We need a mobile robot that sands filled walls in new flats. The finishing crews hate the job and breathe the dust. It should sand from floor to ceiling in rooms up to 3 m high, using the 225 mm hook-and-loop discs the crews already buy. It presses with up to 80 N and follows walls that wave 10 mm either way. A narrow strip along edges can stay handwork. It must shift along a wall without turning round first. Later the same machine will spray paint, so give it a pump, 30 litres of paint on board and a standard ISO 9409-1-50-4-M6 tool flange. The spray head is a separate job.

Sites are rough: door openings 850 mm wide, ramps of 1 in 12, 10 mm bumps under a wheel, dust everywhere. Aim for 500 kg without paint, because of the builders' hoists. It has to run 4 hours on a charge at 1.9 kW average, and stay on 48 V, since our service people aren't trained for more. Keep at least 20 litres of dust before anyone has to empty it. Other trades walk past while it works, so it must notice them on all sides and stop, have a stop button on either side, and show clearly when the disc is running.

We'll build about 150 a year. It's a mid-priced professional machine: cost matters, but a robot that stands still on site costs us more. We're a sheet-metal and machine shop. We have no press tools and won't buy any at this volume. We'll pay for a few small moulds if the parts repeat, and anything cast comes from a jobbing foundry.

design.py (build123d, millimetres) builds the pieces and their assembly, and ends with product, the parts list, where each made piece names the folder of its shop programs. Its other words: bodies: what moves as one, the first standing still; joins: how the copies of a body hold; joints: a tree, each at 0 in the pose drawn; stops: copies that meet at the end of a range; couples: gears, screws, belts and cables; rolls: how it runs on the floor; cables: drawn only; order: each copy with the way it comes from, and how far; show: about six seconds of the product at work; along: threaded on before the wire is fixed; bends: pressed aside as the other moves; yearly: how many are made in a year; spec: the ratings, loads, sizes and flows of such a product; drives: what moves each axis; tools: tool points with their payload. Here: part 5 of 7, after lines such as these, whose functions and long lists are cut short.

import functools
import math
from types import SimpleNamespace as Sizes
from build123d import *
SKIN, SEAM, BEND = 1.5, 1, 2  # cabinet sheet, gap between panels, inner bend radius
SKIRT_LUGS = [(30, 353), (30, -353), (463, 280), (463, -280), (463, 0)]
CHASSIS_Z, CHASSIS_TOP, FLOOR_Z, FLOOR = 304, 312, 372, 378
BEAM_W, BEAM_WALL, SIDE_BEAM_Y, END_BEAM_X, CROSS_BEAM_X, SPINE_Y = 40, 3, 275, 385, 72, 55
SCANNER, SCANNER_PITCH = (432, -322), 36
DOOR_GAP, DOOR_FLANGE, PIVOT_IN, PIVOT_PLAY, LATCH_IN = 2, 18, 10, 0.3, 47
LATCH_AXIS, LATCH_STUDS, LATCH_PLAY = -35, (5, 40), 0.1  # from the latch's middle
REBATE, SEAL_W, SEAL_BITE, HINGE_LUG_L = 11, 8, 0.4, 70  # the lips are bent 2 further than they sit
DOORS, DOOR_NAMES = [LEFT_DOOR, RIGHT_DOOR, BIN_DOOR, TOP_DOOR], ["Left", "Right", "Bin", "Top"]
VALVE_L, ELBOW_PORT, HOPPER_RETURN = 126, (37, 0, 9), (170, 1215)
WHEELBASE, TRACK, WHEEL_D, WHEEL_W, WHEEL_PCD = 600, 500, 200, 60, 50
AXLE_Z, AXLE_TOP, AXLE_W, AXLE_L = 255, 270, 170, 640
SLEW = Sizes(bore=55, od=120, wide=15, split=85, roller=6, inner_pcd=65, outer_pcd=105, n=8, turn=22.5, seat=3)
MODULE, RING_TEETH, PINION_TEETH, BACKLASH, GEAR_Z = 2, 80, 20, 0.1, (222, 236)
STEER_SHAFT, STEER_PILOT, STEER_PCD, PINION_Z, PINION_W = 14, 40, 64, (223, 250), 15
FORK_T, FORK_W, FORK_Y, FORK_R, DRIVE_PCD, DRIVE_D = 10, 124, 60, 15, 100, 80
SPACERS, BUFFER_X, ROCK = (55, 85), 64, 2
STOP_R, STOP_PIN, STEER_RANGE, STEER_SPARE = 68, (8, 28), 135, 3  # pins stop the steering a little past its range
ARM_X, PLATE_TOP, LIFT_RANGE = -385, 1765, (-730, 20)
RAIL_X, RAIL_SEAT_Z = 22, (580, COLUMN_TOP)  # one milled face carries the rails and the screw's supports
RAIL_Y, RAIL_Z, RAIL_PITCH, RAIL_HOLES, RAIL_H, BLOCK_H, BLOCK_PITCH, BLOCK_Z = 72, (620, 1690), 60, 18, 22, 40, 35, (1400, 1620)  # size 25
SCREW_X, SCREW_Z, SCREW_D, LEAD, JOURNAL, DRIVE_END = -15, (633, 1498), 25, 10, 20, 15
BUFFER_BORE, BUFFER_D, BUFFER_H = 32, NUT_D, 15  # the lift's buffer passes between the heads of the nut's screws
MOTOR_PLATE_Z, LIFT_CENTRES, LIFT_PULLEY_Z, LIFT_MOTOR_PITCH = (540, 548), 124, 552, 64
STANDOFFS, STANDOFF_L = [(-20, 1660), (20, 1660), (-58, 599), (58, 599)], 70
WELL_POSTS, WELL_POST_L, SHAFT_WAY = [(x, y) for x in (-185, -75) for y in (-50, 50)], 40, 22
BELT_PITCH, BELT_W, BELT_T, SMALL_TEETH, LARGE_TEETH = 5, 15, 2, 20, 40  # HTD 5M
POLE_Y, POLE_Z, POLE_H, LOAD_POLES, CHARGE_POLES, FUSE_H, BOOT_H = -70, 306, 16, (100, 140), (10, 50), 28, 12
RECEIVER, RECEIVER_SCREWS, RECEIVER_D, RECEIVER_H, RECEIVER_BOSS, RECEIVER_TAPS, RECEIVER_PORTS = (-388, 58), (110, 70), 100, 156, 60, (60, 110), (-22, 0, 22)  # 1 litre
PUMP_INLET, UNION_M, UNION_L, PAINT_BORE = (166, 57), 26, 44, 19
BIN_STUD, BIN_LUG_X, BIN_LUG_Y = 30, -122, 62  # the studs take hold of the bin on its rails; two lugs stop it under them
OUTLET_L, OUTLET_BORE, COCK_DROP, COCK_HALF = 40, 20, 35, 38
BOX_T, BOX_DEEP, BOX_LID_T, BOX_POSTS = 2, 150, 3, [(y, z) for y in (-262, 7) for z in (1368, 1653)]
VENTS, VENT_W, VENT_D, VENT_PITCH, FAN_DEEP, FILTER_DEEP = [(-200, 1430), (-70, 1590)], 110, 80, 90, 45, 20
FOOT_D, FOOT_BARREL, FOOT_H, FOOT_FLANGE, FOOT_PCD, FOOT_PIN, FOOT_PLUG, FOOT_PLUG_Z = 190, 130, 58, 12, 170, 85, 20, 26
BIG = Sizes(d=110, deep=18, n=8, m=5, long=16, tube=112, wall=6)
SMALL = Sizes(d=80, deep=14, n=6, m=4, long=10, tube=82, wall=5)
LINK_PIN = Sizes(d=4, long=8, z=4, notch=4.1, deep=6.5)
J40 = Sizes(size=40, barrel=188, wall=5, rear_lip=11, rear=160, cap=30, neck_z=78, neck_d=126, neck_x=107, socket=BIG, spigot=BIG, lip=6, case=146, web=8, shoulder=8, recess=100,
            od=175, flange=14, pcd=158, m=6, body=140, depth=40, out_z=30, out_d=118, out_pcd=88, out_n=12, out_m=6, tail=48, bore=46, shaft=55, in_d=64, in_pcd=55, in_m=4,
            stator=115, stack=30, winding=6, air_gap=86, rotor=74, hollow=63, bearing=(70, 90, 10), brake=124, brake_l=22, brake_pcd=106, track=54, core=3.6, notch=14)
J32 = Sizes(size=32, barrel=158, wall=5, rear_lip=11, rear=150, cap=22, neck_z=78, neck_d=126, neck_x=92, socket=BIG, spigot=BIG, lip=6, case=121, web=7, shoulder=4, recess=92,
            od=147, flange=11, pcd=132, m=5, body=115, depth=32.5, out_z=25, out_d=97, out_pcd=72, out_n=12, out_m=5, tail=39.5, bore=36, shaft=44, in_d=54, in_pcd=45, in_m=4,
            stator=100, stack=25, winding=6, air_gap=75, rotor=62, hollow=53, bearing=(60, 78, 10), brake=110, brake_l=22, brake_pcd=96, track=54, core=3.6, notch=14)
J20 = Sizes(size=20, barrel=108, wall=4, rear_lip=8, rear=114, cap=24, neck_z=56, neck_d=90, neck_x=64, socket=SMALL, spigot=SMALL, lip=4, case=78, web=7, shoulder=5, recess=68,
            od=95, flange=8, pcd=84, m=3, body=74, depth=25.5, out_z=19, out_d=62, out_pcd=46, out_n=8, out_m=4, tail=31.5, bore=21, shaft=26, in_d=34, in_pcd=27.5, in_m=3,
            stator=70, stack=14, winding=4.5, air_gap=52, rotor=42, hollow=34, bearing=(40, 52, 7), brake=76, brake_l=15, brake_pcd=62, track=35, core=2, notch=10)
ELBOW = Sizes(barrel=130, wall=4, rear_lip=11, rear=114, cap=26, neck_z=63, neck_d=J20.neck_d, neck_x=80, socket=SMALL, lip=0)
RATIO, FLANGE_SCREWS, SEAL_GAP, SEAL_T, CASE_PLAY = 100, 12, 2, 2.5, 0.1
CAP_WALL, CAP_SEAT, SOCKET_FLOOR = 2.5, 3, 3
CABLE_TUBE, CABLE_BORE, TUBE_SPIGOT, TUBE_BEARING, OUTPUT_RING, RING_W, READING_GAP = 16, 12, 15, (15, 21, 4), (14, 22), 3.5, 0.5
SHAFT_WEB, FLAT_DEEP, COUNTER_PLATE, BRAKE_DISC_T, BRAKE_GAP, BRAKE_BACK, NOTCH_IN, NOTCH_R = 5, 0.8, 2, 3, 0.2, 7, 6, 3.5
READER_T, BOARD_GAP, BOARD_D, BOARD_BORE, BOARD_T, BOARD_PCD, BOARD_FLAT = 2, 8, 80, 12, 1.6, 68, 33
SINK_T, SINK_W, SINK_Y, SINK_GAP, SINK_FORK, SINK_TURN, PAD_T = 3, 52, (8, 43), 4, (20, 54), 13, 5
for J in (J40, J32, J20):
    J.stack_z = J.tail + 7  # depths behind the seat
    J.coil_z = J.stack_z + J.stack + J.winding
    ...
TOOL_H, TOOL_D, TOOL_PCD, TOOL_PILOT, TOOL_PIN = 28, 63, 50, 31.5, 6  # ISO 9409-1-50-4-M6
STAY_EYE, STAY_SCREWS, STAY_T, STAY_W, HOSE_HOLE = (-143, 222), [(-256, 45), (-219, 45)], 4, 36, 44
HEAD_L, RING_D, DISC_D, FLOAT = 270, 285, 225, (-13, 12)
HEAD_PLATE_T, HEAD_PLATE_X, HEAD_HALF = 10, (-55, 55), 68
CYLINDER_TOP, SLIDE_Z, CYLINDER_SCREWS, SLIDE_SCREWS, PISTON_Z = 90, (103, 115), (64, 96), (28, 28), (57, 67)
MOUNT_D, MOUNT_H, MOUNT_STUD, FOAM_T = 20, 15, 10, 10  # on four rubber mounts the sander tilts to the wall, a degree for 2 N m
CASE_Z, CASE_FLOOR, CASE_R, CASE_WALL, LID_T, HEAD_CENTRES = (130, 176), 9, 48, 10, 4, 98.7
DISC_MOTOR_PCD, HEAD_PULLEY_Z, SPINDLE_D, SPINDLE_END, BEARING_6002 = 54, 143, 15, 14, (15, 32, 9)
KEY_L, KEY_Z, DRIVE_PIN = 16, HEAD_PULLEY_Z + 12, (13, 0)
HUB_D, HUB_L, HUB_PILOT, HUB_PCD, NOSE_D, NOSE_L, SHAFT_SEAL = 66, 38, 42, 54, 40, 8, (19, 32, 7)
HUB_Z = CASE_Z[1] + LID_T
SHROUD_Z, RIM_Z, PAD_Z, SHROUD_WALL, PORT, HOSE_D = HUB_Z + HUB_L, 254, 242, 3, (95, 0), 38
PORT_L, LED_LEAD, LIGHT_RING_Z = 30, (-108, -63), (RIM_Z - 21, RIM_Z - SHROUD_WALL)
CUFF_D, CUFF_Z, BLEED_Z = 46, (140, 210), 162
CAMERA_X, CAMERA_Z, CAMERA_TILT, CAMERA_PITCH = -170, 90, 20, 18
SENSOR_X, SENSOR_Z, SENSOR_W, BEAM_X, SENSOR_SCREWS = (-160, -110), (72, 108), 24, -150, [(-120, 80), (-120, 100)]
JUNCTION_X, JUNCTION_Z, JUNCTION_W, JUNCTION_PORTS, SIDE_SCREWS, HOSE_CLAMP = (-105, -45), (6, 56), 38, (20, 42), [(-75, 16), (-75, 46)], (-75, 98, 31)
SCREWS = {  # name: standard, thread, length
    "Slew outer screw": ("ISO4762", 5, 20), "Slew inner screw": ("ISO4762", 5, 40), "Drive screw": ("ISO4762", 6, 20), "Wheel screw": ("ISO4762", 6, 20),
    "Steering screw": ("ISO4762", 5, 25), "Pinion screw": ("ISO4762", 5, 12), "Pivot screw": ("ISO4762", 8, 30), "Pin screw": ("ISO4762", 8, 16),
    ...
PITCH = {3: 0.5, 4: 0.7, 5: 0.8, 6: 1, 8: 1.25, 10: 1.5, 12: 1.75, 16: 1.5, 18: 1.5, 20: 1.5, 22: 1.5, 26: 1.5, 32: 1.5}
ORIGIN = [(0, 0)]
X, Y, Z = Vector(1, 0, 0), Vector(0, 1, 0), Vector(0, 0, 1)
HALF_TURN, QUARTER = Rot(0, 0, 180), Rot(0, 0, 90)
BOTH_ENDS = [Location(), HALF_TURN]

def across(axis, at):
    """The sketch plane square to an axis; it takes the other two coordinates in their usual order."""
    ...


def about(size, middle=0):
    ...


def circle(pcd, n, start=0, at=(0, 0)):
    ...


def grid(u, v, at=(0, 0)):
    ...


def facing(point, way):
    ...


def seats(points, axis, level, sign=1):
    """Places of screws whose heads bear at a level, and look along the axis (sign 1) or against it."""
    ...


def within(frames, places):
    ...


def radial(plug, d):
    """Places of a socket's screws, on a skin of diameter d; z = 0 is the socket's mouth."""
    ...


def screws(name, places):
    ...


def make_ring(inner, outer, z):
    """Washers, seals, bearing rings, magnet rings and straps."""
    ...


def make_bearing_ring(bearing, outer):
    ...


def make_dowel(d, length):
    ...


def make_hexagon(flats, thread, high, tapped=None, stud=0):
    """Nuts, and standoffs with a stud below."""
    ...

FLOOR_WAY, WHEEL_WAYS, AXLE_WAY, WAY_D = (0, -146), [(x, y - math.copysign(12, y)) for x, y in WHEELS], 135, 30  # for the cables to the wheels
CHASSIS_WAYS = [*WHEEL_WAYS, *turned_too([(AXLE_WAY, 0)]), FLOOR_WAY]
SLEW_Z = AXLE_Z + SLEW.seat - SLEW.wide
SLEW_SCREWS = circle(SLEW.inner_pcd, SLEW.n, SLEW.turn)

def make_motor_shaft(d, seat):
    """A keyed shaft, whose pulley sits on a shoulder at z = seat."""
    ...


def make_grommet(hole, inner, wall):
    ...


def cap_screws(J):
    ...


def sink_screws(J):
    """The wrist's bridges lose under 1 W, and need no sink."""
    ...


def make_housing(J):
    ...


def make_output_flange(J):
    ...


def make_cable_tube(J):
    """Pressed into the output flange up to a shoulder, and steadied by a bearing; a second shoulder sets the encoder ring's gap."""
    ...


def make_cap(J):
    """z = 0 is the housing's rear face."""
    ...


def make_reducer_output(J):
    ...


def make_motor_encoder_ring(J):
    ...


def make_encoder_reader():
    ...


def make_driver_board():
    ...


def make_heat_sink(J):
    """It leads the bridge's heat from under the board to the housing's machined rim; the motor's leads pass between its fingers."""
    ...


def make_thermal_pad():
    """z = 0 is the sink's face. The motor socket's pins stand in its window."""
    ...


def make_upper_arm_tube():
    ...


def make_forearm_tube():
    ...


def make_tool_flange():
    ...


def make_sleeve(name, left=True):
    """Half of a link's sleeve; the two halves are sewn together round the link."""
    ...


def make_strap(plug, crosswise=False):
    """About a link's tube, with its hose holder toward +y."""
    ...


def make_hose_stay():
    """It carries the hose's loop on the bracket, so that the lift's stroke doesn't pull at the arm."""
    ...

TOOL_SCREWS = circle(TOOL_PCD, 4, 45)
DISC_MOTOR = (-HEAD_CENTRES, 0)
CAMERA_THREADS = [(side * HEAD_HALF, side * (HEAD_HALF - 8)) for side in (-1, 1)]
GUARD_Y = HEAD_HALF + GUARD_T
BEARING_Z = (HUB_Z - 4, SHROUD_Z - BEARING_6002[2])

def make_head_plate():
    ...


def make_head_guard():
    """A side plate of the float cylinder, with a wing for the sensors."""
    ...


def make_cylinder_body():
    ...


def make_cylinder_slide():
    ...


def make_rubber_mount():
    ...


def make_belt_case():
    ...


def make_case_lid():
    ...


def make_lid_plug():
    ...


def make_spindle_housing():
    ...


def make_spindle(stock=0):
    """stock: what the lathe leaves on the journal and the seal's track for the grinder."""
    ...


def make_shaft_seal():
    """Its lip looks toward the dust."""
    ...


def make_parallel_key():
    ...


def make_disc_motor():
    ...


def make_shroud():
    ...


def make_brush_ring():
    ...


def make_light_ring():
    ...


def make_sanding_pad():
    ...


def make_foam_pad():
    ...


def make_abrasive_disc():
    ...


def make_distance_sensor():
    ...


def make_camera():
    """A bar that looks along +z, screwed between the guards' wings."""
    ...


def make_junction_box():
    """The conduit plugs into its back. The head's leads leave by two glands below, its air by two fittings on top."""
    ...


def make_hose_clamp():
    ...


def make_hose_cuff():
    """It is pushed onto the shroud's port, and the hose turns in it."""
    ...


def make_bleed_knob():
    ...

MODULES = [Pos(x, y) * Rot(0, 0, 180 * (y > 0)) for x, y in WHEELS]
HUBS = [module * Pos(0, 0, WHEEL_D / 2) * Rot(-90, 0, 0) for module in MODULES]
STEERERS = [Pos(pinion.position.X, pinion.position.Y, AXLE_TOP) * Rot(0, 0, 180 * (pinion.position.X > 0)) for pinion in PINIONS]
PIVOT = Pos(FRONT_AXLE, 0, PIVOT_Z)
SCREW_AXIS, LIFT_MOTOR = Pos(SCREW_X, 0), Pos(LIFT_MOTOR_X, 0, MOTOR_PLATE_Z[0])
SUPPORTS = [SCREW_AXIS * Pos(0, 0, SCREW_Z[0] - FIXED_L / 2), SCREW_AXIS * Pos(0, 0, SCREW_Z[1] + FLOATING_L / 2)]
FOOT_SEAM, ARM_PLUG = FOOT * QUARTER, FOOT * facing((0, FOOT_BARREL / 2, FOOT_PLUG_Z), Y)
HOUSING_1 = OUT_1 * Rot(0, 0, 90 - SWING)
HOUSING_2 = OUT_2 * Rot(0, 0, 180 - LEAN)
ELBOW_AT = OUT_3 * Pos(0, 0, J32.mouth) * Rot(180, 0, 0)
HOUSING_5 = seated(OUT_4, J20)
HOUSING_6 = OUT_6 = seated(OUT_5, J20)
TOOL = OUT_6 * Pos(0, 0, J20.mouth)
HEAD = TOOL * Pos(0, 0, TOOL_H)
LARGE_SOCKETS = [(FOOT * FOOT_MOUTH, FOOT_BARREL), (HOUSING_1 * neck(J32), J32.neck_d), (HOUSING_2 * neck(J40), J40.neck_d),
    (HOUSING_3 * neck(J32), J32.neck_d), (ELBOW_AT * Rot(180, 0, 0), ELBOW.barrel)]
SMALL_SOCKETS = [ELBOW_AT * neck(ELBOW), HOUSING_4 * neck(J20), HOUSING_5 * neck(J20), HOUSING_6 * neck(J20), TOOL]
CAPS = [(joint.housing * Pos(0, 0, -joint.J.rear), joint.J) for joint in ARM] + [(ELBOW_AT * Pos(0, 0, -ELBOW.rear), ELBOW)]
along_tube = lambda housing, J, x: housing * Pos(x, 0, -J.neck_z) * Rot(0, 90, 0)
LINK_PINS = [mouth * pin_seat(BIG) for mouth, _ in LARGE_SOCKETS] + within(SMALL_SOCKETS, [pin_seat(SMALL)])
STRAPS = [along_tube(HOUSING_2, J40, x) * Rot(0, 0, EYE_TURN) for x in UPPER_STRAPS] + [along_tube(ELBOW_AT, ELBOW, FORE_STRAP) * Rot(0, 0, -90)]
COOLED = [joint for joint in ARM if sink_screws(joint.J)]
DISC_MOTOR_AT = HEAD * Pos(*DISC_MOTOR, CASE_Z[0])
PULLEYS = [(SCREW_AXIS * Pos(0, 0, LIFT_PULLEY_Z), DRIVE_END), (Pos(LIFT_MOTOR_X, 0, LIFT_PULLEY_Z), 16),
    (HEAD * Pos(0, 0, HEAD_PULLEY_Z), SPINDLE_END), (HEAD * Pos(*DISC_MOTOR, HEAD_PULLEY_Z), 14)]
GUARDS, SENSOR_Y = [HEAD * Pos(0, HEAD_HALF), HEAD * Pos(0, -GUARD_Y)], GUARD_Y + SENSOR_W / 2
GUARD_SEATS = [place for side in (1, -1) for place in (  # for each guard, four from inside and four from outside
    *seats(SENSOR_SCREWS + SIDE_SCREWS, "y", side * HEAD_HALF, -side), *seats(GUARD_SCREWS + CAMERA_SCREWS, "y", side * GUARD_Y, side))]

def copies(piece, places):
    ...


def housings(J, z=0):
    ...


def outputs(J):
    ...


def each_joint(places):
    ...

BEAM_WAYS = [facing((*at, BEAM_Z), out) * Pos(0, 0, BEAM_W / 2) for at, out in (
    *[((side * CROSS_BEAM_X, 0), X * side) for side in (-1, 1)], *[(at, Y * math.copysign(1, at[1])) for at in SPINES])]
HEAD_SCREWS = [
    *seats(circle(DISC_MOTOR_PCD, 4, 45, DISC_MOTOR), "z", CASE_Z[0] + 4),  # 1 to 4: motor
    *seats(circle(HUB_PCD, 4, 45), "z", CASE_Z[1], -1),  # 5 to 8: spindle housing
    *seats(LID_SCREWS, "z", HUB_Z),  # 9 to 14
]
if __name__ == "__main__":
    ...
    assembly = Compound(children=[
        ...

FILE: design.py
        *copies(make_reducer_output(J20), outputs(J20)),  # Reducer output 20
        *copies(make_output_flange(J20), outputs(J20)),  # Output flange 20
        *copies(make_cable_tube(J20), outputs(J20)),  # Cable tube 20
        *copies(make_bearing_ring(J20.bearing, True), housings(J20, -J20.bearing_z - J20.bearing[2])),  # Rotor bearing outer 20
        *copies(make_bearing_ring(J20.bearing, False), housings(J20, -J20.bearing_z - J20.bearing[2])),  # Rotor bearing inner 20
        *copies(make_motor_encoder_ring(J20), housings(J20)),  # Motor encoder ring 20
        *copies(make_ring(J20.od + 1, J20.barrel - 1, (0, SEAL_T)), housings(J20)),  # Dust seal 20
        *screws("Flange screw 20", within(housings(J20), seats(circle(J20.pcd, FLANGE_SCREWS, 15), "z", J20.flange))),  # Flange screw 20, thread lock
        *screws("Output screw 20", within(outputs(J20), seats(circle(J20.out_pcd, J20.out_n), "z", J20.out_z + J20.web))),  # Output screw 20, thread lock
        *screws("Shaft screw 20", within(housings(J20), seats(circle(J20.in_pcd, 6), "z", -J20.tail - SHAFT_WEB, -1))),  # Shaft screw 20, thread lock
        *copies(make_cap(J20), [place for place, J in CAPS if J is J20]),  # Cap 20
        *screws("Brake screw", each_joint(lambda J: seats(circle(J.brake_pcd, 3), "z", -J.brake_z - 6, -1))),  # Brake screw, thread lock
        *copies(make_bearing_ring(TUBE_BEARING, True), each_joint(lambda J: [Pos(0, 0, -J.tail - TUBE_BEARING[2])])),  # Tube bearing outer
        *copies(make_bearing_ring(TUBE_BEARING, False), each_joint(lambda J: [Pos(0, 0, -J.tail - TUBE_BEARING[2])])),  # Tube bearing inner
        *copies(make_ring(*OUTPUT_RING, (0, RING_W)), each_joint(lambda J: [Pos(0, 0, READING_GAP - J.reader_z)])),  # Output encoder ring
        *copies(make_encoder_reader(), each_joint(lambda J: [Pos(0, 0, -J.reader_z)])),  # Encoder reader
        *copies(make_hexagon(5.5, 3, BOARD_GAP, 5, 6), each_joint(lambda J: seats(circle(BOARD_PCD, 3, 60), "z", -J.reader_z - READER_T, -1))),  # Board standoff
        *copies(make_driver_board(), each_joint(lambda J: [Pos(0, 0, -J.board_z) * Rot(180, 0, 0)])),  # Driver board
        *screws("Board screw", each_joint(lambda J: seats(circle(BOARD_PCD, 3, 60), "z", -J.board_z - BOARD_T, -1))),  # Board screw
        *copies(make_heat_sink(J40), housings(J40)),  # Heat sink 40
        *copies(make_heat_sink(J32), housings(J32)),  # Heat sink 32
        *copies(make_thermal_pad(), [joint.housing * Pos(0, 0, SINK_GAP - joint.J.board_z) for joint in COOLED]),  # Thermal pad
        *screws("Sink screw", [joint.housing * seat for joint in COOLED for seat in seats(sink_screws(joint.J), "z", -joint.J.rear - SINK_T, -1)]),  # Sink screw, nylon patch
        *screws("Cap screw", [place * seat for place, J in CAPS for seat in seats(cap_screws(J), "z", -CAP_SEAT, -1)]),  # Cap screw, nylon patch
        ELBOW_AT * make_housing(ELBOW),  # Elbow-1
        CAPS[-1][0] * make_cap(ELBOW),  # Elbow cap-1
        along_tube(HOUSING_2, J40, J40.neck_x - BIG.deep) * HALF_TURN * make_upper_arm_tube(),  # Upper arm tube-1
        along_tube(ELBOW_AT, ELBOW, ELBOW.neck_x - SMALL.deep) * HALF_TURN * make_forearm_tube(),  # Forearm tube-1
        TOOL * make_tool_flange(),  # Tool flange-1
        *copies(make_dowel(LINK_PIN.d, LINK_PIN.long), within(LINK_PINS, [Pos(0, 0, -LINK_PIN.long / 2)])),  # Link pin
        *screws("Large link screw", [mouth * place for mouth, d in LARGE_SOCKETS for place in radial(BIG, d)]),  # Large link screw, thread lock
        *screws("Small link screw", within(SMALL_SOCKETS, radial(SMALL, J20.neck_d))),  # Small link screw, thread lock
        *copies(make_sleeve("foot"), within([FOOT_SEAM], BOTH_ENDS)),  # Foot sleeve
        *copies(make_sleeve("shoulder"), [HOUSING_1]),  # Shoulder sleeve left
        *copies(make_sleeve("shoulder", False), [HOUSING_1]),  # Shoulder sleeve right
        *copies(make_sleeve("upper arm"), [HOUSING_2]),  # Upper arm sleeve left
        *copies(make_sleeve("upper arm", False), [HOUSING_2]),  # Upper arm sleeve right
        *copies(make_sleeve("forearm"), [ELBOW_AT]),  # Forearm sleeve left
        *copies(make_sleeve("forearm", False), [ELBOW_AT]),  # Forearm sleeve right
        *copies(make_sleeve("wrist"), [HOUSING_5, HOUSING_6]),  # Wrist sleeve left
        *copies(make_sleeve("wrist", False), [HOUSING_5, HOUSING_6]),  # Wrist sleeve right
        *copies(make_strap(BIG), STRAPS[:2]),  # Upper arm strap
        STRAPS[2] * make_strap(SMALL, crosswise=True),  # Forearm strap-1
        Pos(0, 0, PLATE_TOP) * make_hose_stay(),  # Hose stay-1
        Pos(*STAY_EYE, PLATE_TOP + STAY_T) * make_grommet(HOSE_HOLE, HOSE_D, STAY_T),  # Stay grommet-1
        HEAD * make_head_plate(),  # Head plate-1
        HEAD * make_cylinder_body(),  # Float cylinder-1
        HEAD * make_cylinder_slide(),  # Float slide-1
        *copies(make_rubber_mount(), [HEAD * Pos(*at, SLIDE_Z[1]) for at in grid(*SLIDE_SCREWS)]),  # Rubber mount
        HEAD * make_belt_case(),  # Belt case-1
        HEAD * make_case_lid(),  # Case lid-1
        HEAD * Pos(*DISC_MOTOR, HUB_Z) * make_lid_plug(),  # Lid plug-1
        HEAD * make_spindle_housing(),  # Spindle housing-1
        HEAD * make_spindle(),  # Spindle-1
        HEAD * Pos(0, 0, SHROUD_Z + NOSE_L - SHAFT_SEAL[2]) * make_shaft_seal(),  # Spindle seal-1
        HEAD * Plane((SPINDLE_END / 2 - 3, 0, KEY_Z), Z, X).location * make_parallel_key(),  # Spindle key-1
        HEAD * Pos(*DRIVE_PIN, PAD_Z - 4.5) * make_dowel(4, 10),  # Drive pin-1
        HEAD * make_shroud(),  # Shroud-1
        HEAD * make_light_ring(),  # Light ring-1
        HEAD * make_sanding_pad(),  # Sanding pad-1
        HEAD * make_foam_pad(),  # Foam pad-1
        HEAD * make_abrasive_disc(),  # Abrasive disc-1
        HEAD * Pos(TOOL_PCD / 2, 0, -6) * make_dowel(TOOL_PIN, 14),  # Tool pin-1
        HEAD * make_brush_ring(),  # Brush ring-1
        HEAD * make_ring(DISC_D + 22, DISC_D + 42, (LIGHT_RING_Z[1] - 3, LIGHT_RING_Z[1])),  # LED ring-1
        *copies(make_head_guard(), GUARDS),  # Head guard
        *copies(make_distance_sensor(), [HEAD * Pos(0, side * SENSOR_Y) for side in (1, -1)]),  # Distance sensor
        HEAD * Pos(CAMERA_X, 0, CAMERA_Z) * Rot(0, -CAMERA_TILT, 0) * make_camera(),  # Camera-1
        HEAD * make_junction_box(),  # Junction box-1
        HEAD * make_hose_clamp(),  # Hose clamp-1
        HEAD * Pos(PORT) * make_hose_cuff(),  # Hose cuff-1
        HEAD * facing((PORT[0] + CUFF_D / 2 + 1, PORT[1], BLEED_Z), X) * make_bleed_knob(),  # Bleed knob-1
        DISC_MOTOR_AT * make_disc_motor(),  # Disc motor-1
        DISC_MOTOR_AT * make_motor_shaft(PULLEYS[3][1], HEAD_PULLEY_Z - CASE_Z[0]),  # Disc motor shaft-1

        *copies(make_bearing_ring(BEARING_6002, True), [HEAD * Pos(0, 0, z) for z in BEARING_Z]),  # Spindle bearing outer
        *copies(make_bearing_ring(BEARING_6002, False), [HEAD * Pos(0, 0, z) for z in BEARING_Z]),  # Spindle bearing inner
        *screws("Tool screw", within([HEAD], seats(TOOL_SCREWS, "z", 3.5))),  # Tool screw, thread lock
        *screws("Cylinder screw", within([HEAD], seats(grid(*CYLINDER_SCREWS), "z", HEAD_PLATE_T + 8))),  # Cylinder screw, thread lock
        *screws("Case screw", within([HEAD], seats(grid(*SLIDE_SCREWS), "z", CASE_Z[0] + 4))),  # Case screw, thread lock
        *screws("Head screw", within([HEAD], HEAD_SCREWS)),  # Head screw, thread lock
        *screws("Guard screw", within([HEAD], GUARD_SEATS)),  # Guard screw, thread lock
        *screws("Shroud screw", within([HEAD], seats(circle(HUB_PCD, 4), "z", SHROUD_Z + SHROUD_WALL + 0.8))),  # Shroud screw, nylon patch
        *copies(make_ring(4.3, 9, (0, 0.8)), [HEAD * Pos(*at, SHROUD_Z + SHROUD_WALL) for at in circle(HUB_PCD, 4)]),  # Shroud washer
        *screws("Pad screw", [HEAD * Pos(0, 0, PAD_Z + 6)]),  # Pad screw, nylon patch
    ])


# ================================================================ the product
TURNING = ("Slew", "Drive", "Wheel", "Steering", "Pinion", "Pivot", "Pin", "Axle", "Nut", "Set", "Flange", "Output", "Shaft", "Brake", "Large", "Small",
    "Bracket", "Tool", "Cylinder", "Case", "Head", "Guard")  # screws that turn or shake
ON_PLASTIC = ("Cap", "Sink", "Guide", "Shroud", "Pad")  # thread lock would crack the plastics at these
LOCKS = {name: lock for lock, kinds in (("thread lock", TURNING), ("nylon patch", ON_PLASTIC)) for name in SCREWS if name.split()[0] in kinds}


def in_full(name):
    return f"{name}, {LOCKS[name]}" if name in LOCKS else name


def some(name, first=1, last=None):
    return [f"{in_full(name)}-{k}" for k in range(first, (last or first) + 1)]


def lot(name, size, k=0):
    """The k-th set of so many copies."""
    return some(name, k * size + 1, (k + 1) * size)


def firsts(*names):
    return [f"{in_full(name)}-1" for name in names]


def tidy(vector):
    return [round(v, 4) for v in vector]


def way(frame, direction=Z):
    return (frame * Pos(direction)).position - frame.position


def made(material, finish, *names):
    return {name: {"folder": name.lower().replace(" ", "_"), "material": material, "finish": finish} for name in names}


def bought(label, material, finish, grams, threads=(), **words):
    return {"bought": label, "material": material, "finish": finish, "grams": grams, **({"threads": list(threads)} if threads else {}), **words}


def thread(d, axis, span, at=ORIGIN, male=False):
    return [{"male": male, "d": d, "pitch": PITCH[d], "from": tidy(across(axis, span[0]).from_local_coords(p)), "to": tidy(across(axis, span[1]).from_local_coords(p))} for p in at]


ORANGE, DARK, BLACK, STEEL = "#e2601c paint", "#34363a paint", "#1c1c1e plastic", "bright steel"
S235, DC01, ALU = "mild steel S235", "steel DC01", "aluminium 6061-T6"
BARREL, BARREL_NUT = thread(22, "z", (0, -14), male=True), thread(22, "z", (0, 14))
SLEW_BEARING, WHEEL_DRIVE = "bolted crossed roller bearing 55 x 120 x 15, static 29.5 kN", "wheel drive: servo motor 48 V 400 W with CAN drive, encoder, 1.5 N m brake and planetary gearbox 30 to 1"
STEERING_DRIVE = "right-angle gear motor: servo 48 V 200 W with CAN drive, multi-turn absolute encoder and planetary gearbox 25 to 1, 12 N m"
PROFILE_RAIL, BALL_SCREW = "profile rail and carriage 25, standard, 1070 long, 26.5 kN", "ball screw and nut 25 x 10, thread 865 long, 29 kN"
LIFT_SERVO, DISC_SERVO = "servo motor 48 V 750 W, 2.4 N m, 3000 rpm, with 2.5 N m brake and multi-turn absolute encoder", "brushless motor 48 V 600 W, 1.6 N m, 3600 rpm, with Hall encoder and CAN drive"
FLOAT_CYLINDER, LATCH = "guided air cylinder, bore 25, stroke 25, 6 bar, with throttles and position encoder", "flush quarter-turn latch with detent"
FIXED_SUPPORT, FLOATING_SUPPORT = "fixed screw support 20 with angular contact bearing pair and lock nut", "floating screw support 20 with ball bearing"
STOP_BUTTON, START_BUTTON = "emergency stop button 22 mm, twist release, two break contacts, 24 V 3 A", "metal push button 22 mm, one make contact, 24 V 3 A"
ISOLATOR, LINE_LAMP = "rotary isolator 100 A, 2-pole, plate 64 x 64", "red line lamp 24 V 8 W on a clamped yoke"
THIN_BEARING, SEALED_BEARING = "thin section ball bearing 6702 (15 x 21 x 4)", "sealed ball bearing 6002-2RS (15 x 32 x 9)"
HOSE_CUFF, SCREW_BRAKE = "swivel hose cuff 38 with air bleed", "spring-applied brake 3.2 N m, 24 V 11 W, hub bore 15 with keyway"
grommet = lambda hole, wall, grams: bought(f"rubber grommet {hole}, for a wall of {wall}", "rubber EPDM", "black rubber", grams)
pulley = lambda count, shaft, grams: bought(f"timing pulley HTD 5M, {count} teeth, 15 mm belt, bore {shaft}, keyway",
    "aluminium", "aluminium", grams, thread(4, "y", (shaft / 2 + 6, shaft / 2), [(0, 23.5)]))

pieces = {
    **made(S235, DARK, "Chassis plate", "Side beam", "End beam", "Cross beam", "Spine beam", "Floor plate", "Edge carrier", "Column pad", "Skirt hanger", "Panel lug", "Deck post",
        "Battery tray", "Axle plate", "Wheel fork", "Column", "Column foot", "Motor plate", "Brake bracket", "Extractor shelf", "Bin stop", "Axle spacer"),
    **made(S235, ORANGE, "Short rail", "Long rail", "Frame post", "Post foot", "Skirt lug", "Hinge lug", "Handle", "Bracket back", "Bracket cheek", "Bracket nose", "Bracket top",
        "Keel", "Cover rib", "Valve doubler"),
    **made(DC01, ORANGE, "Skirt", "Shell", "Ledge wall", "Step lid", "Roof", "Ledge rim", "Aerial cover", "Left box", "Left well wall",
        "Left lid", "Right box", "Right well wall", "Right lid", "Notch floor", "Well cover", "Well floor",
           "Scanner cover", "Switch tray", "Socket tray", "Lamp tray", *[f"{name} {piece}" for name in DOOR_NAMES for piece in ("door", "door stop")]),
    **made(DC01, DARK, "Chassis cover"),
    **made(S235, "zinc steel", "Pivot block", "Pivot lug", "Hose stay"),
    **made("steel C45", "blackened steel", "Pivot pin", "Ring gear", "Pinion", "Spindle", "Brake pilot"),
    **made("stainless steel 304", "stainless steel", "Bin wall", "Bin floor", "Bin rim", "Bin handle", "Hopper inner side", "Hopper outer side", "Hopper end", "Hopper outlet", "Hopper baffle"),
    **made("aluminium 5052-H32", "aluminium", "Electrical plate", "Control box wall", "Control box floor", "Control box lid"),
    **made("aluminium 1050-H14", "aluminium", "Heat sink 40", "Heat sink 32"), **made("PA12", BLACK, "Cable guide"),
    **made("foam", "black foam", "Bin gasket"),
    **made(ALU, "aluminium", "Carriage bar", "Nut block", "Arm foot", "Upper arm tube", "Forearm tube", "Tool flange"),
    **made(ALU, "black paint", "Head plate", "Belt case", "Case lid", "Spindle housing", "Head guard"),
    **made("aluminium A356", "aluminium", "Elbow"), **made("ABS", "grey plastic", "Elbow cap"),
    **made("ABS", BLACK, "Shroud"), **made("PA12", "#ffffff plastic", "Light ring"),
    **made("fabric", "#e8692c fabric", "Foot sleeve", *[f"{link} sleeve {side}" for link in ("Shoulder", "Upper arm", "Forearm", "Wrist") for side in ("left", "right")]),
    **{in_full(name): {"bought": f"{standard} M{d}x{length}"} for name, (standard, d, length) in SCREWS.items()},
    "Safety edge": bought("half-round rubber safety edge 12 x 16 with contact strip and 8k2 end resistor, 24 V", "rubber EPDM", "black rubber", 200),
    "Laser scanner": bought("safety laser scanner, 270 degrees, 24 V 4 W", "plastic", BLACK, 330, thread(4, "z", (0, 10), [(x, 0) for x in about(SCANNER_PITCH)])),
    "Pivot bush": bought("flanged bush 16 x 18 x 17", "sintered bronze", "bronze", 9),
    "Pin washer": bought("large washer 8.4 x 24", "steel", "zinc steel", 6), "Pinion washer": bought("large washer 5.3 x 20", "steel", "zinc steel", 3),
    "Rocker buffer": bought("rubber buffer 25 x 25 with M8 stud", "rubber NR", "black rubber", 22, thread(8, "z", (0, 8), male=True)),
    "Rocker spring": bought("rubber spring 40 x 36, 250 N/mm, with M8 stud", "rubber NR", "black rubber", 70, thread(8, "z", (0, 8), male=True)),
    "Stop pin": bought("hardened dowel pin 8 x 28, ISO 8734", "bearing steel", "ground steel", 11), "Fork pin": {"bought": "ISO2338 6x20"}, "Tower pin": {"bought": "ISO2338 8x16"},
    "Earth strap": bought("conductive rubber earthing strap 20 x 3, 180 long, with wire core", "rubber EPDM", "black rubber", 14),
    "Earth lug": bought("toothed earthing ring lug M4, for 2.5 mm2", "phosphor bronze", "tin", 1),
    "Wheel fuse box": bought("sealed fuse box 58 V 60 A with CAN hub and keyed plugs, IP67: four outputs of 15 A, four of 7.5 A", "PA6", BLACK, 450),
    **{f"{name} door seal": bought(f"self-adhesive lip seal, {2 * (door.w - PIVOT_IN - HINGE_LUG_L) + door.h} long, corners bonded", "rubber EPDM", "black rubber", (2 * door.w + door.h) // 35)
        for name, door in zip(DOOR_NAMES, DOORS)},
    **{f"{name} hinge seal": bought(f"self-adhesive lip strip 12 x 1.5, for a door of {door.h}", "rubber EPDM", "black rubber", door.h // 45) for name, door in zip(DOOR_NAMES, DOORS)},
    "Step cove": bought("cove strip R 15, cut to length", "PVC", ORANGE, 20),
    "Slew bearing outer ring": bought(SLEW_BEARING, "bearing steel", "ground steel", 631),
    "Slew bearing inner ring": bought(SLEW_BEARING, "bearing steel", "ground steel", 369, thread(5, "z", (0, SLEW.wide), SLEW_SCREWS)),
    "Wheel drive case": bought(WHEEL_DRIVE, "steel", "black paint", 3400, thread(6, "z", (FORK_Y, FORK_Y - 12), circle(DRIVE_PCD, 6))),
    "Wheel drive flange": bought(WHEEL_DRIVE, "steel", STEEL, 650, thread(6, "z", (-23, -10.3), circle(WHEEL_PCD, 6))),
    "Wheel centre": bought("polyurethane drive wheel 200 x 60, 500 kg", "aluminium", "aluminium", 1100),
    "Tyre": bought("polyurethane drive wheel 200 x 60, 500 kg", "TPU", "#303030 rubber", 600),
    "Steering motor": bought(STEERING_DRIVE, "aluminium", "black paint", 2270, thread(5, "z", (0, 12), circle(STEER_PCD, 4, 45))),
    "Steering shaft": bought(STEERING_DRIVE, "alloy steel", STEEL, 130, thread(5, "z", (PINION_Z[0] - AXLE_TOP + 0.5, PINION_Z[0] - AXLE_TOP + 14))),
    "Profile rail": bought(PROFILE_RAIL, "bearing steel", "ground steel", 3430),
    "Rail block": bought(PROFILE_RAIL, "bearing steel", "ground steel", 510, thread(6, "x", (-BLOCK_H, 9 - BLOCK_H), grid(BLOCK_PITCH, BLOCK_PITCH))),
    "Ball screw": bought(BALL_SCREW, "bearing steel", STEEL, 3280), "Ball nut": bought(BALL_SCREW, "bearing steel", "grey steel", 572),
    "Fixed support": bought(FIXED_SUPPORT, "steel", "blackened steel", 1150), "Fixed support inner ring": bought(FIXED_SUPPORT, "bearing steel", STEEL, 150),
    "Floating support": bought(FLOATING_SUPPORT, "steel", "blackened steel", 480), "Floating support inner ring": bought(FLOATING_SUPPORT, "bearing steel", STEEL, 35),
    "Circlip": bought("shaft circlip DIN 471 20 x 1.2, groove 19 x 1.3", "spring steel", "blackened steel", 1.3, flexible=True),
    "Lift buffer": bought(f"polyurethane buffer ring {BUFFER_BORE} x {BUFFER_D} x {BUFFER_H}, 92 Shore A", "TPU", "yellow rubber", 8),
    "Lift motor": bought(LIFT_SERVO, "aluminium", "black paint", 3570, thread(6, "z", (0, -14), grid(LIFT_MOTOR_PITCH, LIFT_MOTOR_PITCH))),
    "Lift motor shaft": bought(LIFT_SERVO, "steel", STEEL, 130),
    "Screw pulley": pulley(LARGE_TEETH, DRIVE_END, 150), "Lift motor pulley": pulley(SMALL_TEETH, 16, 35),
    "Spindle pulley": pulley(LARGE_TEETH, 14, 150), "Disc motor pulley": pulley(SMALL_TEETH, 14, 35),
    "Lift belt": bought("timing belt HTD 5M, 15 wide, endless, 400 long", "rubber CR", "black rubber", 24),
    "Disc belt": bought("timing belt HTD 5M, 15 wide, endless, 350 long", "rubber CR", "black rubber", 21),
    "Limit switch": bought("inductive limit switch 24 V", "plastic", "yellow plastic", 35),
    "Cover standoff": bought("hexagon standoff M5 x 70, male and female", "steel", "zinc steel", 28,
        thread(5, "z", (0, -8), male=True) + thread(5, "z", (STANDOFF_L, STANDOFF_L - 12))),
    "Floor standoff": bought("hexagon standoff M5 x 40, male and female", "steel", "zinc steel", 16,
        thread(5, "z", (0, -8), male=True) + thread(5, "z", (WELL_POST_L, WELL_POST_L - 12))),
    "Screw brake": bought(SCREW_BRAKE, "steel", "zinc steel", 480), "Screw brake hub": bought(SCREW_BRAKE, "steel", "blackened steel", 55),
    "Slot lip": bought("slit rubber lip strip 60 x 1.5, self-adhesive along both edges", "rubber EPDM", "black rubber", 112),
    "Fixed chain end": bought("cable chain end bracket 40, short", "PA6-GF30", BLACK, 30), "Moving chain end": bought("cable chain end bracket 40, long", "PA6-GF30", BLACK, 45),
    "Latch": bought(LATCH, "zinc", BLACK, 70, thread(4, "y", (0, 8), [(0, z) for z in LATCH_STUDS], male=True)), "Latch tongue": bought(LATCH, "steel", "zinc steel", 30),
    "Lock nut": {"bought": "ISO10511 M4"}, "Shroud washer": {"bought": "ISO7089 M4"},
    "Corner light": bought("silicone LED light strip 24 V 2 W, T section, right hand", "silicone", "#bfefff plastic", 45),
    "Cover light": bought("silicone LED light strip 24 V 2 W, T section, left hand", "silicone", "#bfefff plastic", 45),
    "Range sensor": bought("ultrasonic range sensor 24 V 0.5 W", "ABS", "#2a1414 plastic", 40),
    "Isolator": bought(ISOLATOR, "PA6", "yellow plastic", 50, BARREL), "Isolator knob": bought(ISOLATOR, "PA6", "red plastic", 20),
    "Isolator contacts": bought(ISOLATOR, "PA6", "grey plastic", 260, BARREL_NUT),
    "Emergency stop button": bought(STOP_BUTTON, "PA6", "red plastic", 35, BARREL), "Start button": bought(START_BUTTON, "stainless steel", "stainless steel", 30, BARREL),
    "Stop contacts": bought(STOP_BUTTON, "PA6", "grey plastic", 40, BARREL_NUT), "Start contacts": bought(START_BUTTON, "PA6", "grey plastic", 30, BARREL_NUT),
    "Paint valve": bought("bulkhead ball valve 3/8, 250 bar, barrel with two flats", "stainless steel", "stainless steel", 520,
        BARREL + thread(16, "z", (-14, 0)) + thread(18, "z", (VALVE_L - 14, VALVE_L), male=True)),
    "Valve cap": bought("blanking cap M18 x 1.5, 315 bar", "stainless steel", "stainless steel", 40, thread(18, "z", (17, 5))),
    "Hose elbow": bought("swivel elbow M16 x 1.5, 315 bar", "stainless steel", "stainless steel", 80, thread(16, "z", (0, -12), male=True)),
    "Elbow nut": bought("bulkhead nut M16 x 1.5", "stainless steel", "stainless steel", 11, thread(16, "z", (0, 6))),
    "Air regulator": bought("panel pressure regulator 8 bar", "PA6", "dark grey plastic", 60, BARREL),
    "Air coupling": bought("angled bulkhead air coupling 1/4, self-sealing, for tube 6", "brass", "nickel", 160, thread(22, "z", (-SKIN, 8), male=True)),
    "Aerial": bought("dual-band puck aerial", "ASA", BLACK, 110, BARREL),
    "Panel nut": bought("panel nut M22 x 1.5", "brass", "nickel", 12, thread(22, "z", (0, 6))),
    "Beam grommet": grommet(24, BEAM_W, 15), "Chassis grommet": grommet(WAY_D, CHASSIS_TOP - CHASSIS_Z, 11),
    "Floor grommet": grommet(WAY_D, FLOOR - FLOOR_Z, 10), "Hose grommet": grommet(HOSE_HOLE, SKIN, 10),
    "Stay grommet": grommet(HOSE_HOLE, STAY_T, 11), "Exhaust grommet": grommet(HOSE_HOLE, FLOOR - FLOOR_Z, 12),
    "Cable gland": bought("cable gland M32 x 1.5 with multi-hole insert", "PA6", BLACK, 32, thread(32, "z", (0, -9), male=True)),
    "Gland nut": bought("gland nut M32 x 1.5", "PA6", BLACK, 6, thread(32, "z", (0, 7))),
    "Arm plug": bought("circular socket M20 with plug, 48 V 40 A and CAN", "brass", "nickel", 85, thread(FOOT_PLUG, "z", (0, -10), male=True)),
    "Bin knob": bought("star knob 32, M6x30 stud, DIN 6336", "PA6-GF30", BLACK, 18, thread(6, "z", (0, -BIN_STUD), male=True)),
    "Lid plug": bought("snap-in blanking plug 40", "LDPE", BLACK, 3), "Spindle key": bought("parallel key DIN6885 A 5 x 5 x 16, steel C45", "steel C45", STEEL, 3),
    "Loudspeaker": bought("active panel loudspeaker 24 V 5 W with amplifier, message player and four trigger inputs", "ABS", "dark grey plastic", 170),
    "Charge socket": bought("charging socket 60 V 60 A with cap", "PA6", BLACK, 190),
    "Line lamp": bought(LINE_LAMP, "aluminium", "black paint", 260), "Lamp yoke": bought(LINE_LAMP, "steel", "black paint", 50, thread(8, "z", (0, -12), male=True)),
    "Lamp lens": bought(LINE_LAMP, "PC", "#ff5040 plastic", 10), "Lamp nut": {"bought": "ISO4032 M8"},
    "Battery": bought("lithium iron phosphate battery 48 V 86 Ah for parallel use, with manager, protection, thermistors and charging port", "steel", "#27507a paint", 33000,
        thread(8, "z", (POLE_Z, POLE_Z - 14), [(x, POLE_Y) for x in LOAD_POLES + CHARGE_POLES])),
    "Airless pump": bought("airless piston pump 48 V 900 W, 200 bar, with strainer, pressure sensor, and relief and prime valve that opens without power", "steel", "#3a6ea5 paint", 16000,
        thread(UNION_M, "x", (PUMP_INLET[0] - 15, PUMP_INLET[0]), [(0, PUMP_INLET[1])], male=True)),
    "Outlet valve": bought("three-way ball valve DN16, adjustable stud M22 x 1.5 with O-ring, two cone ports M26 x 1.5", "stainless steel", "stainless steel", 620,
        thread(22, "z", (0, 14), male=True) + thread(UNION_M, "x", (15 - COCK_HALF, -COCK_HALF), [(0, -COCK_DROP)], male=True)),
    "Hose union": bought("crimped end for hose of bore 19, with sealing cone and union nut M26 x 1.5", "stainless steel", "stainless steel", 150, thread(UNION_M, "z", (-12, 0))),
    "Sieve": bought("drop-in paint sieve 256 x 146, mesh 0.6", "stainless steel", "stainless steel", 220),
    "Compressor": bought("air compressor 48 V 120 W, 7 bar, with intake filter, check valve, unloader and proportional valve", "aluminium", "grey paint", 3200),
    "Air receiver": bought("air receiver 1 litre, 11 bar, with foot, push-in fittings and drain cock", "aluminium", "#3a6ea5 paint", 750,
        thread(12, "x", (RECEIVER_BOSS, RECEIVER_BOSS - 14), [(0, z) for z in RECEIVER_TAPS])),
    "Safety valve": bought("air safety valve, set to 8 bar", "brass", "nickel", 45, thread(12, "z", (0, -10), male=True)),
    "Pressure switch": bought("pressure switch 24 V, on at 6 bar, off at 7 bar", "brass", "nickel", 70, thread(12, "z", (0, -10), male=True)),
    "Control box gasket": bought("self-adhesive closed-cell foam tape 10 x 6", "foam", "black foam", 12),
    "Lid standoff": bought("hexagon standoff M5 x 150, male and female", "steel", "zinc steel", 62, thread(5, "z", (0, -5), male=True) + thread(5, "z", (BOX_DEEP, BOX_DEEP - 12))),
    "Entry grommet": bought("membrane grommet plate 112 x 36 for 12 leads, IP65", "rubber EPDM", "grey rubber", 42),
    "Side grommet": bought("rubber grommet 24 with multi-hole insert, for a wall of 2, IP65", "rubber EPDM", "grey rubber", 7),
    "Filter fan": bought("filter fan 24 V 3 W, 25 m3/h, IP54", "ABS", "grey plastic", 180, thread(4, "z", (0, 8), grid(VENT_PITCH, VENT_PITCH))),
    "Outlet filter": bought("outlet grille with filter mat, IP54", "ABS", "grey plastic", 70, thread(4, "z", (0, 8), grid(VENT_PITCH, VENT_PITCH))),
    "Cyclone": bought("cyclone dust separator 100, ports 38", "PP", "white plastic", 600),
    "Blower": bought("vacuum blower 48 V 800 W with filter cartridge", "steel", "grey paint", 3600),
    "Computer": bought("fanless computer 24 V 40 W with tilt sensor and radio", "aluminium", "black paint", 1400),
    "Arm controller": bought("arm controller 24 V 15 W with brake chopper", "aluminium", "aluminium", 900),
    **{name: bought(f"{kind} with M8 bolt and insulating boot", "PVC", finish, grams, thread(8, "z", (0, -12), male=True)) for name, kind, finish, grams in (
        ("Main fuse", "battery terminal fuse 80 V 50 A", "red plastic", 75), ("Charge fuse", "battery terminal fuse 80 V 30 A", "red plastic", 75), ("Pole boot", "battery lug", BLACK, 35))},
    "Dump valve": bought("twin solenoid dump valve 24 V, 8 bar, venting without power", "aluminium", "aluminium", 260),
    "Contactor": bought("DC contactor 48 V 150 A, 2-pole, with precharge and mirror contact, coil 24 V", "PA6", "grey plastic", 600),
    "Converter": bought("DC converter 48 V to 24 V 15 A with input fuse", "aluminium", "aluminium", 500),
    "Safety controller": bought("safety controller 24 V, PL e: 20 safe inputs, two 8k2 edge inputs, speed monitor, 12 safe outputs of 2 A with delay", "PA6", "yellow plastic", 480),
    "IO module": bought("CAN input and output module 24 V, 24 channels", "PA6", "green plastic", 300),
    "Power distributor": bought("power distributor 48 V 100 A, seven outputs with electronic fuses, switched by CAN", "aluminium", "aluminium", 550),
    "Lift drive": bought("servo drive 48 V 20 A, 50 A peak, with safe torque off; logic and brake output on 24 V", "aluminium", "black paint", 550),
    "Foot pin": {"bought": "ISO2338 8x16"}, "Tool pin": {"bought": "ISO2338 6x14"}, "Drive pin": {"bought": "ISO2338 4x10"}, "Link pin": {"bought": "ISO2338 4x8"},
    "Hinge pin": bought("half-length grooved pin 6 x 14, ISO 8745", "stainless steel", "stainless steel", 3),
    "Output encoder ring": bought("magnetic encoder ring 14 x 22, absolute", "steel", "blackened steel", 6),
    "Tube bearing outer": bought(THIN_BEARING, "bearing steel", STEEL, 2), "Tube bearing inner": bought(THIN_BEARING, "bearing steel", STEEL, 1.4),
    "Encoder reader": bought("dual absolute magnetic encoder reader, 3.3 V 0.1 A, SPI", "FR4", "blue plastic", 18),
    "Board standoff": bought("hexagon standoff M3 x 8, male and female", "brass", "brass", 1.3, thread(3, "z", (0, -6), male=True) + thread(3, "z", (BOARD_GAP, BOARD_GAP - 5))),
    **made("FR4", "green", "Driver board"),
    "Thermal pad": bought("thermal pad 26 x 29 x 5, 6 W/mK, insulating", "silicone", "grey rubber", 9),
    "Upper arm strap": bought("rubber strap 10 x 420 with buckle and eyes for hoses of 38 and 28", "rubber EPDM", "#2c2a28 rubber", 24),
    "Forearm strap": bought("rubber strap 10 x 320 with buckle and crosswise eyes for hoses of 38 and 28", "rubber EPDM", "#2c2a28 rubber", 20),
    "Float cylinder": bought(FLOAT_CYLINDER, "aluminium", "black paint", 1000),
    "Float slide": bought(FLOAT_CYLINDER, "steel", "blackened steel", 480, thread(6, "z", SLIDE_Z[::-1], grid(*SLIDE_SCREWS))),
    "Rubber mount": bought("rubber mount 20 x 15, 55 Shore A, M6 stud and M6 thread", "rubber NR", "black rubber", 14,
        thread(6, "z", (0, -MOUNT_STUD), male=True) + thread(6, "z", (MOUNT_H, MOUNT_H - 7))),
    "Disc motor": bought(DISC_SERVO, "aluminium", "black paint", 1230, thread(4, "z", (0, -10), circle(DISC_MOTOR_PCD, 4, 45))),
    "Disc motor shaft": bought(DISC_SERVO, "steel", STEEL, 120),
    "Spindle bearing outer": bought(SEALED_BEARING, "bearing steel", STEEL, 20), "Spindle bearing inner": bought(SEALED_BEARING, "bearing steel", STEEL, 10),
    "Spindle seal": bought("radial shaft seal 19 x 32 x 7, DIN 3760", "rubber NBR", "black rubber", 6),
    "Foam pad": bought("foam interface pad 225 x 10, hook and loop", "foam", "grey foam", 35),
    "Sanding pad": bought("sanding pad 225 with hook face and suction holes", "PA6-GF30", "dark grey plastic", 330),
    "Abrasive disc": bought("abrasive disc 225, P180, loop backed", "card", "#b9a88c paint", 20),
    "Brush ring": bought("nylon brush ring 280", "PA6", "grey plastic", 60), "LED ring": bought("LED ring 24 V 9 W, white, self-adhesive", "silicone", "white plastic", 30),
    "Camera": bought("3D camera 24 V 4 W", "aluminium", "black paint", 220, [hole for y in CAMERA_THREADS for hole in thread(4, "y", y, [(0, z) for z in about(CAMERA_PITCH)])]),
    "Junction box": bought("junction box with hybrid plug for 48 V 16 A, 24 V, data and two air lines", "PA6", BLACK, 140, thread(4, "y", (-GUARD_Y, -GUARD_Y - 8), SIDE_SCREWS)),
    "Hose clamp": bought("holder for ribbed hose 38, with M4 inserts", "PA6", BLACK, 18, thread(4, "y", (GUARD_Y, GUARD_Y + 8), SIDE_SCREWS)),
    "Hose cuff": bought(HOSE_CUFF, "TPE", "black rubber", 55), "Bleed knob": bought(HOSE_CUFF, "PP", "#e2601c plastic", 10),
    "Distance sensor": bought("laser distance sensor 24 V 1 W", "aluminium", "dark grey paint", 70, thread(4, "y", about(SENSOR_W), SENSOR_SCREWS)),
}
# rated: N m of the reducer. peak: N m that the motor gives on the board's current, through gearing of 70 %; the reducer bears more.
RATINGS = {  # brake: N m; grams: reducer housing, output, wave generator, stator, rotor, brake, rear bearing, encoder ring
    40: Sizes(rated=345, peak=500, motor="5.2 N m, 1100 W", brake=8, grams=(5236, 1540, 660, 1150, 400, 750, 130, 60), bearing="6814"),
    32: Sizes(rated=178, peak=380, motor="3.8 N m, 1000 W", brake=5, grams=(3060, 900, 400, 725, 270, 520, 100, 40), bearing="6812"),
    20: Sizes(rated=52, peak=105, motor="1 N m, 300 W", brake=1.2, grams=(938, 276, 120, 210, 80, 190, 32, 24), bearing="6808"),
}
for J in (J40, J32, J20):
    s, R = J.size, RATINGS[J.size]
    reducer, motor = f"high-torque strain wave reducer size {s}, {RATIO} to 1, {R.rated} N m, with crossed roller bearing and hollow shaft of bore {J.bore}", f"frameless torque motor {J.stator} x {J.stack}, bore {J.rotor}, 48 V, {R.motor}, with thermistor"
    brake, bearing = f"spring-applied brake {R.brake} N m, 48 V 10 W, hollow, bore {J.bearing[0]} with two flats", "thin section ball bearing {} ({} x {} x {})".format(R.bearing, *J.bearing)
    pieces |= {
        **made("aluminium A356", "aluminium", f"Housing {s}"), **made(ALU, "aluminium", f"Motor case {s}", f"Output flange {s}", f"Cable tube {s}"),
        **made("aluminium 7075-T6", "aluminium", f"Rotor shaft {s}"), **made("ABS", "grey plastic", f"Cap {s}"),
        f"Reducer housing {s}": bought(reducer, "alloy steel", "grey steel", R.grams[0]),
        f"Reducer output {s}": bought(reducer, "bearing steel", STEEL, R.grams[1], thread(J.out_m, "z", (J.out_z, J.out_z - 1.5 * J.out_m), circle(J.out_pcd, J.out_n))),
        f"Wave generator {s}": bought(reducer, "alloy steel", STEEL, R.grams[2], thread(J.in_m, "z", (-J.tail, 1.5 * J.in_m - J.tail), circle(J.in_pcd, 6))),
        f"Stator {s}": bought(motor, "laminated silicon steel", "copper", R.grams[3]), f"Rotor {s}": bought(motor, "steel ring with neodymium magnets", "nickel", R.grams[4]),
        f"Brake {s}": bought(brake, "steel", "zinc steel", R.grams[5], thread(3, "z", (-J.reader_z, BRAKE_BACK - J.reader_z), circle(BOARD_PCD, 3, 60))),
        f"Brake disc {s}": bought(brake, "steel", "blackened steel", R.grams[5] // 8),
        f"Rotor bearing outer {s}": bought(bearing, "bearing steel", STEEL, round(0.6 * R.grams[6])), f"Rotor bearing inner {s}": bought(bearing, "bearing steel", STEEL, round(0.4 * R.grams[6])),
        f"Motor encoder ring {s}": bought(f"magnetic encoder ring {J.track} on a hub of {J.hollow + 1}, absolute", "steel", "blackened steel", R.grams[7]),
        f"Dust seal {s}": bought(f"axial lip seal {J.od + 1}", "rubber NBR", "black rubber", s // 6),
    }

bodies, joins, joints, couples, bends, drives, order = {"base": []}, [], [], [], [], [], []


def put(names, direction, travel=120):
    return {"put": names.split(", ") if isinstance(names, str) else names, "from": tidy(direction), "travel": travel}


def group(name, first, *steps):
    return {"group": name, "steps": [{"put": first.split(", ") if isinstance(first, str) else first}, *steps]}


def wound(name):
    return {"put": [name], "in_place": "wound"}


def join(kind, host, *others):
    joins.extend([other, host, kind] for other in others)


def hinge(name, on, moves, frame, axis=Z, **words):
    joints.append({"name": name, "type": "hinge", "on": on, "moves": moves, "at": tidy(frame.position), "axis": tidy(way(frame, axis)), **words})


# ---------------------------------------------------------------- chassis (MIG welded) and running gear
BEAMS = lot("Side beam", 2) + lot("End beam", 2) + lot("Cross beam", 2) + lot("Spine beam", 4)
ON_FLOOR = firsts("Column pad") + lot("Battery tray", 2) + lot("Panel lug", 8) + lot("Deck post", 2) + lot("Short rail", 2)
join("weld", "Chassis plate-1", *BEAMS, *lot("Skirt hanger", 2), *lot("Axle spacer", 4))
join("weld", "Floor plate-1", *BEAMS, *ON_FLOOR, *lot("Edge carrier", 2))
for beam, lining in zip(BEAMS[4:], lot("Beam grommet", 6)):
    join("snap", beam, lining)
join("snap", "Chassis plate-1", *lot("Chassis grommet", len(CHASSIS_WAYS)))
join("snap", "Floor plate-1", "Floor grommet-1", "Exhaust grommet-1")
join("press", "Floor plate-1", *lot("Tower pin", 2))
order += [{"put": ["Chassis plate-1"]}, put(BEAMS[4:6], Z), put(BEAMS[6:], Z), put(BEAMS[:2], Z), put(BEAMS[2:4], Z),
          group("floor", "Floor plate-1", put(lot("Edge carrier", 2), -Z)), put("@floor", Z), put(ON_FLOOR, Z), put(lot("Skirt hanger", 2) + lot("Axle spacer", 4), -Z),
          *[{"put": [f"Beam grommet-{k + 1}"], "path": [tidy(way(at) * (80 if k < 2 else 95)), [0, 0, -120]]} for k, at in enumerate(BEAM_WAYS)],
          put(lot("Chassis grommet", len(CHASSIS_WAYS)), -Z), put("Floor grommet-1, Exhaust grommet-1", Z), put(lot("Tower pin", 2), Z),
          put(["Wheel fuse box-1", *some("Earth lug", 3, 4)], -Z), put(some("Equipment screw", 39, 42) + some("Unit screw", 29, 30), -Z),
          put(lot("Pivot lug", 2), -Z), put(lot("Pivot screw", 4, 1), -Z), put(lot("Rocker buffer", 2) + lot("Rocker spring", 2), -Z)]
bodies["front axle"] = firsts("Axle plate", "Pivot block") + lot("Pivot bush", 2) + lot("Pivot screw", 4)
join("press", "Pivot block-1", *lot("Pivot bush", 2))
hinge("rocker", "base", "front axle", PIVOT, X, range=[-ROCK, ROCK], holds_by="load")  # it rocks only where the floor is uneven
stops = [{"joint": "rocker", "at": side * ROCK, "between": ["Axle plate-1", f"Rocker buffer-{k}"]} for k, side in ((1, -1), (2, 1))]
bends += [[spring, "Axle plate-1"] for spring in lot("Rocker spring", 2)]
CORNERS = ["front left", "front right", "rear left", "rear right"]
axle_steps = [[put("@pivot", Z), put(lot("Pivot screw", 4), -Z)], []]
order.append(group("pivot", "Pivot block-1", put("Pivot bush-1", -X), put("Pivot bush-2", X)))
for k, corner in enumerate(CORNERS):
    one, axle, inward = (lambda *names: [f"{in_full(name)}-{k + 1}" for name in names]), "front axle" if k < 2 else "base", way(HUBS[k])
    gear_pin, *axle_pins = lot("Stop pin", 3, k)
    fork_pins, guide_screws = lot("Fork pin", 2, k), lot("Guide screw", 2, k)
    join("press", f"Ring gear-{k + 1}", gear_pin, *fork_pins)
    join("press", f"Axle plate-{k // 2 + 1}", *axle_pins)
    if k < 2:
        bodies[axle] += one("Slew bearing outer ring", "Steering motor") + axle_pins + lot("Slew outer screw", SLEW.n, k) + lot("Steering screw", 4, k)
    bodies[f"{corner} fork"] = [*one("Slew bearing inner ring", "Ring gear", "Wheel fork", "Wheel drive case", "Cable guide"), gear_pin, *fork_pins, *guide_screws,
        *lot("Slew inner screw", SLEW.n, k), *lot("Drive screw", 6, k)]
    bodies[f"{corner} pinion"] = one("Steering shaft", "Pinion", "Pinion washer", "Pinion screw")
    bodies[f"{corner} wheel"] = one("Wheel drive flange", "Wheel centre", "Tyre") + lot("Wheel screw", 6, k)
    hinge(f"{corner} steering", axle, f"{corner} fork", MODULES[k] * Pos(0, 0, SLEW_Z), range=[-STEER_RANGE, STEER_RANGE])
    hinge(f"{corner} pinion", axle, f"{corner} pinion", STEERERS[k])
    hinge(f"{corner} wheel", f"{corner} fork", f"{corner} wheel", Pos(HUBS[k].position), -Y)
    couples.append({"follows": f"{corner} pinion", "drive": f"{corner} steering", "ratio": -RING_TEETH / PINION_TEETH, "between": one("Pinion", "Ring gear")})
    drives += [{"joint": f"{corner} steering", "by": one("Steering motor", "Steering shaft"), "rated": 40, "peak": 120, "speed": 60},
               {"joint": f"{corner} wheel", "by": one("Wheel drive case", "Wheel drive flange"), "rated": 30, "peak": 90, "speed": 290, "brake": True}]
    order.append(group(f"{corner} gear", one("Ring gear"), put([gear_pin, *fork_pins], Z)))
    order.append(group(f"{corner} fork", one("Wheel fork"), put(one("Cable guide"), inward), put(guide_screws, inward)))
    axle_steps[k // 2] += [
        put(axle_pins, Z), put(one("Slew bearing outer ring", "Slew bearing inner ring"), -Z), put(lot("Slew outer screw", SLEW.n, k), -Z),
        put(one("Steering motor", "Steering shaft"), Z), put(lot("Steering screw", 4, k), -Z),
        put(one("Pinion"), -Z), put(one("Pinion washer"), -Z), put(one("Pinion screw"), -Z), put(f"@{corner} gear", -Z),
        put(f"@{corner} fork", -Z), put(lot("Slew inner screw", SLEW.n, k), -Z),
        put(one("Wheel drive case", "Wheel drive flange"), -inward), put(lot("Drive screw", 6, k), inward, 75),
        put(one("Wheel centre", "Tyre"), -inward), put(lot("Wheel screw", 6, k), -inward)]
order += [group("front axle", "Axle plate-1", *axle_steps[0]), group("rear axle", "Axle plate-2", *axle_steps[1]),
          put("Chassis cover-1", X, 500), put("Chassis cover-2", -X, 500), put(lot("Laser scanner", 2), Z), put(lot("Scanner screw", 4), -Z)]
order += [put("@front axle", -Z, 200), put("Pivot pin-1", -X, 200), put("Pin washer-1", X, 30), put(some("Pin screw"), X, 30),
          put("@rear axle", -Z, 200), put(lot("Axle screw", 4), -Z)]
for k, end in enumerate((X, -X)):
    join("weld", f"Skirt-{k + 1}", *lot("Skirt lug", len(SKIRT_LUGS), k))
    join("glue", f"Edge carrier-{k + 1}", f"Safety edge-{k + 1}")
    order += [group(f"skirt {k + 1}", f"Skirt-{k + 1}", put(lot("Skirt lug", len(SKIRT_LUGS), k), Z), put(f"Earth strap-{k + 1}", -end),
        put(some("Panel screw", 13 + k), end), put(f"Earth lug-{k + 1}", -end), put(some("Lock nut", 19 + k), -end)),
        put(f"@skirt {k + 1}", end, 500), put(f"Safety edge-{k + 1}", Z)]
order += [put(lot("Skirt screw", 2 * len(SKIRT_LUGS)), Z), put(lot("Hanger screw", 2), Y), put(lot("Hanger screw", 2, 1), -Y)]

# ---------------------------------------------------------------- lift
BRACKET = firsts("Bracket back", "Bracket top", "Bracket nose") + lot("Bracket cheek", 2) + lot("Keel", 2)
bodies["carriage"] = [*BRACKET, *firsts("Nut block", "Ball nut", "Moving chain end", "Arm foot", "Arm plug", "Hose stay", "Stay grommet"), *some("Equipment screw", 28, 29), *lot("Rail block", 4),
    *lot("Carriage bar", 2), *lot("Block screw", 16), *lot("Nut block screw", 4), *lot("Nut screw", 4),
                      *lot("Bracket screw", 6), *some("Panel screw", 11, 12), *lot("Foot screw", 4), *lot("Foot pin", 2), *lot("Large link screw", 8), *lot("Foot sleeve", 2)]
bodies["ball screw"] = firsts("Ball screw", "Fixed support inner ring", "Floating support inner ring", "Circlip", "Screw pulley", "Set screw", "Screw brake hub")
bodies["lift rotor"] = firsts("Lift motor shaft", "Lift motor pulley") + some("Set screw", 2)
joints.append({"name": "lift", "type": "slide", "on": "base", "moves": "carriage", "at": [RAIL_X, 0, BLOCK_Z[0]], "axis": [0, 0, 1], "range": list(LIFT_RANGE)})
hinge("ball screw", "base", "ball screw", SUPPORTS[0])
hinge("lift rotor", "base", "lift rotor", LIFT_MOTOR)
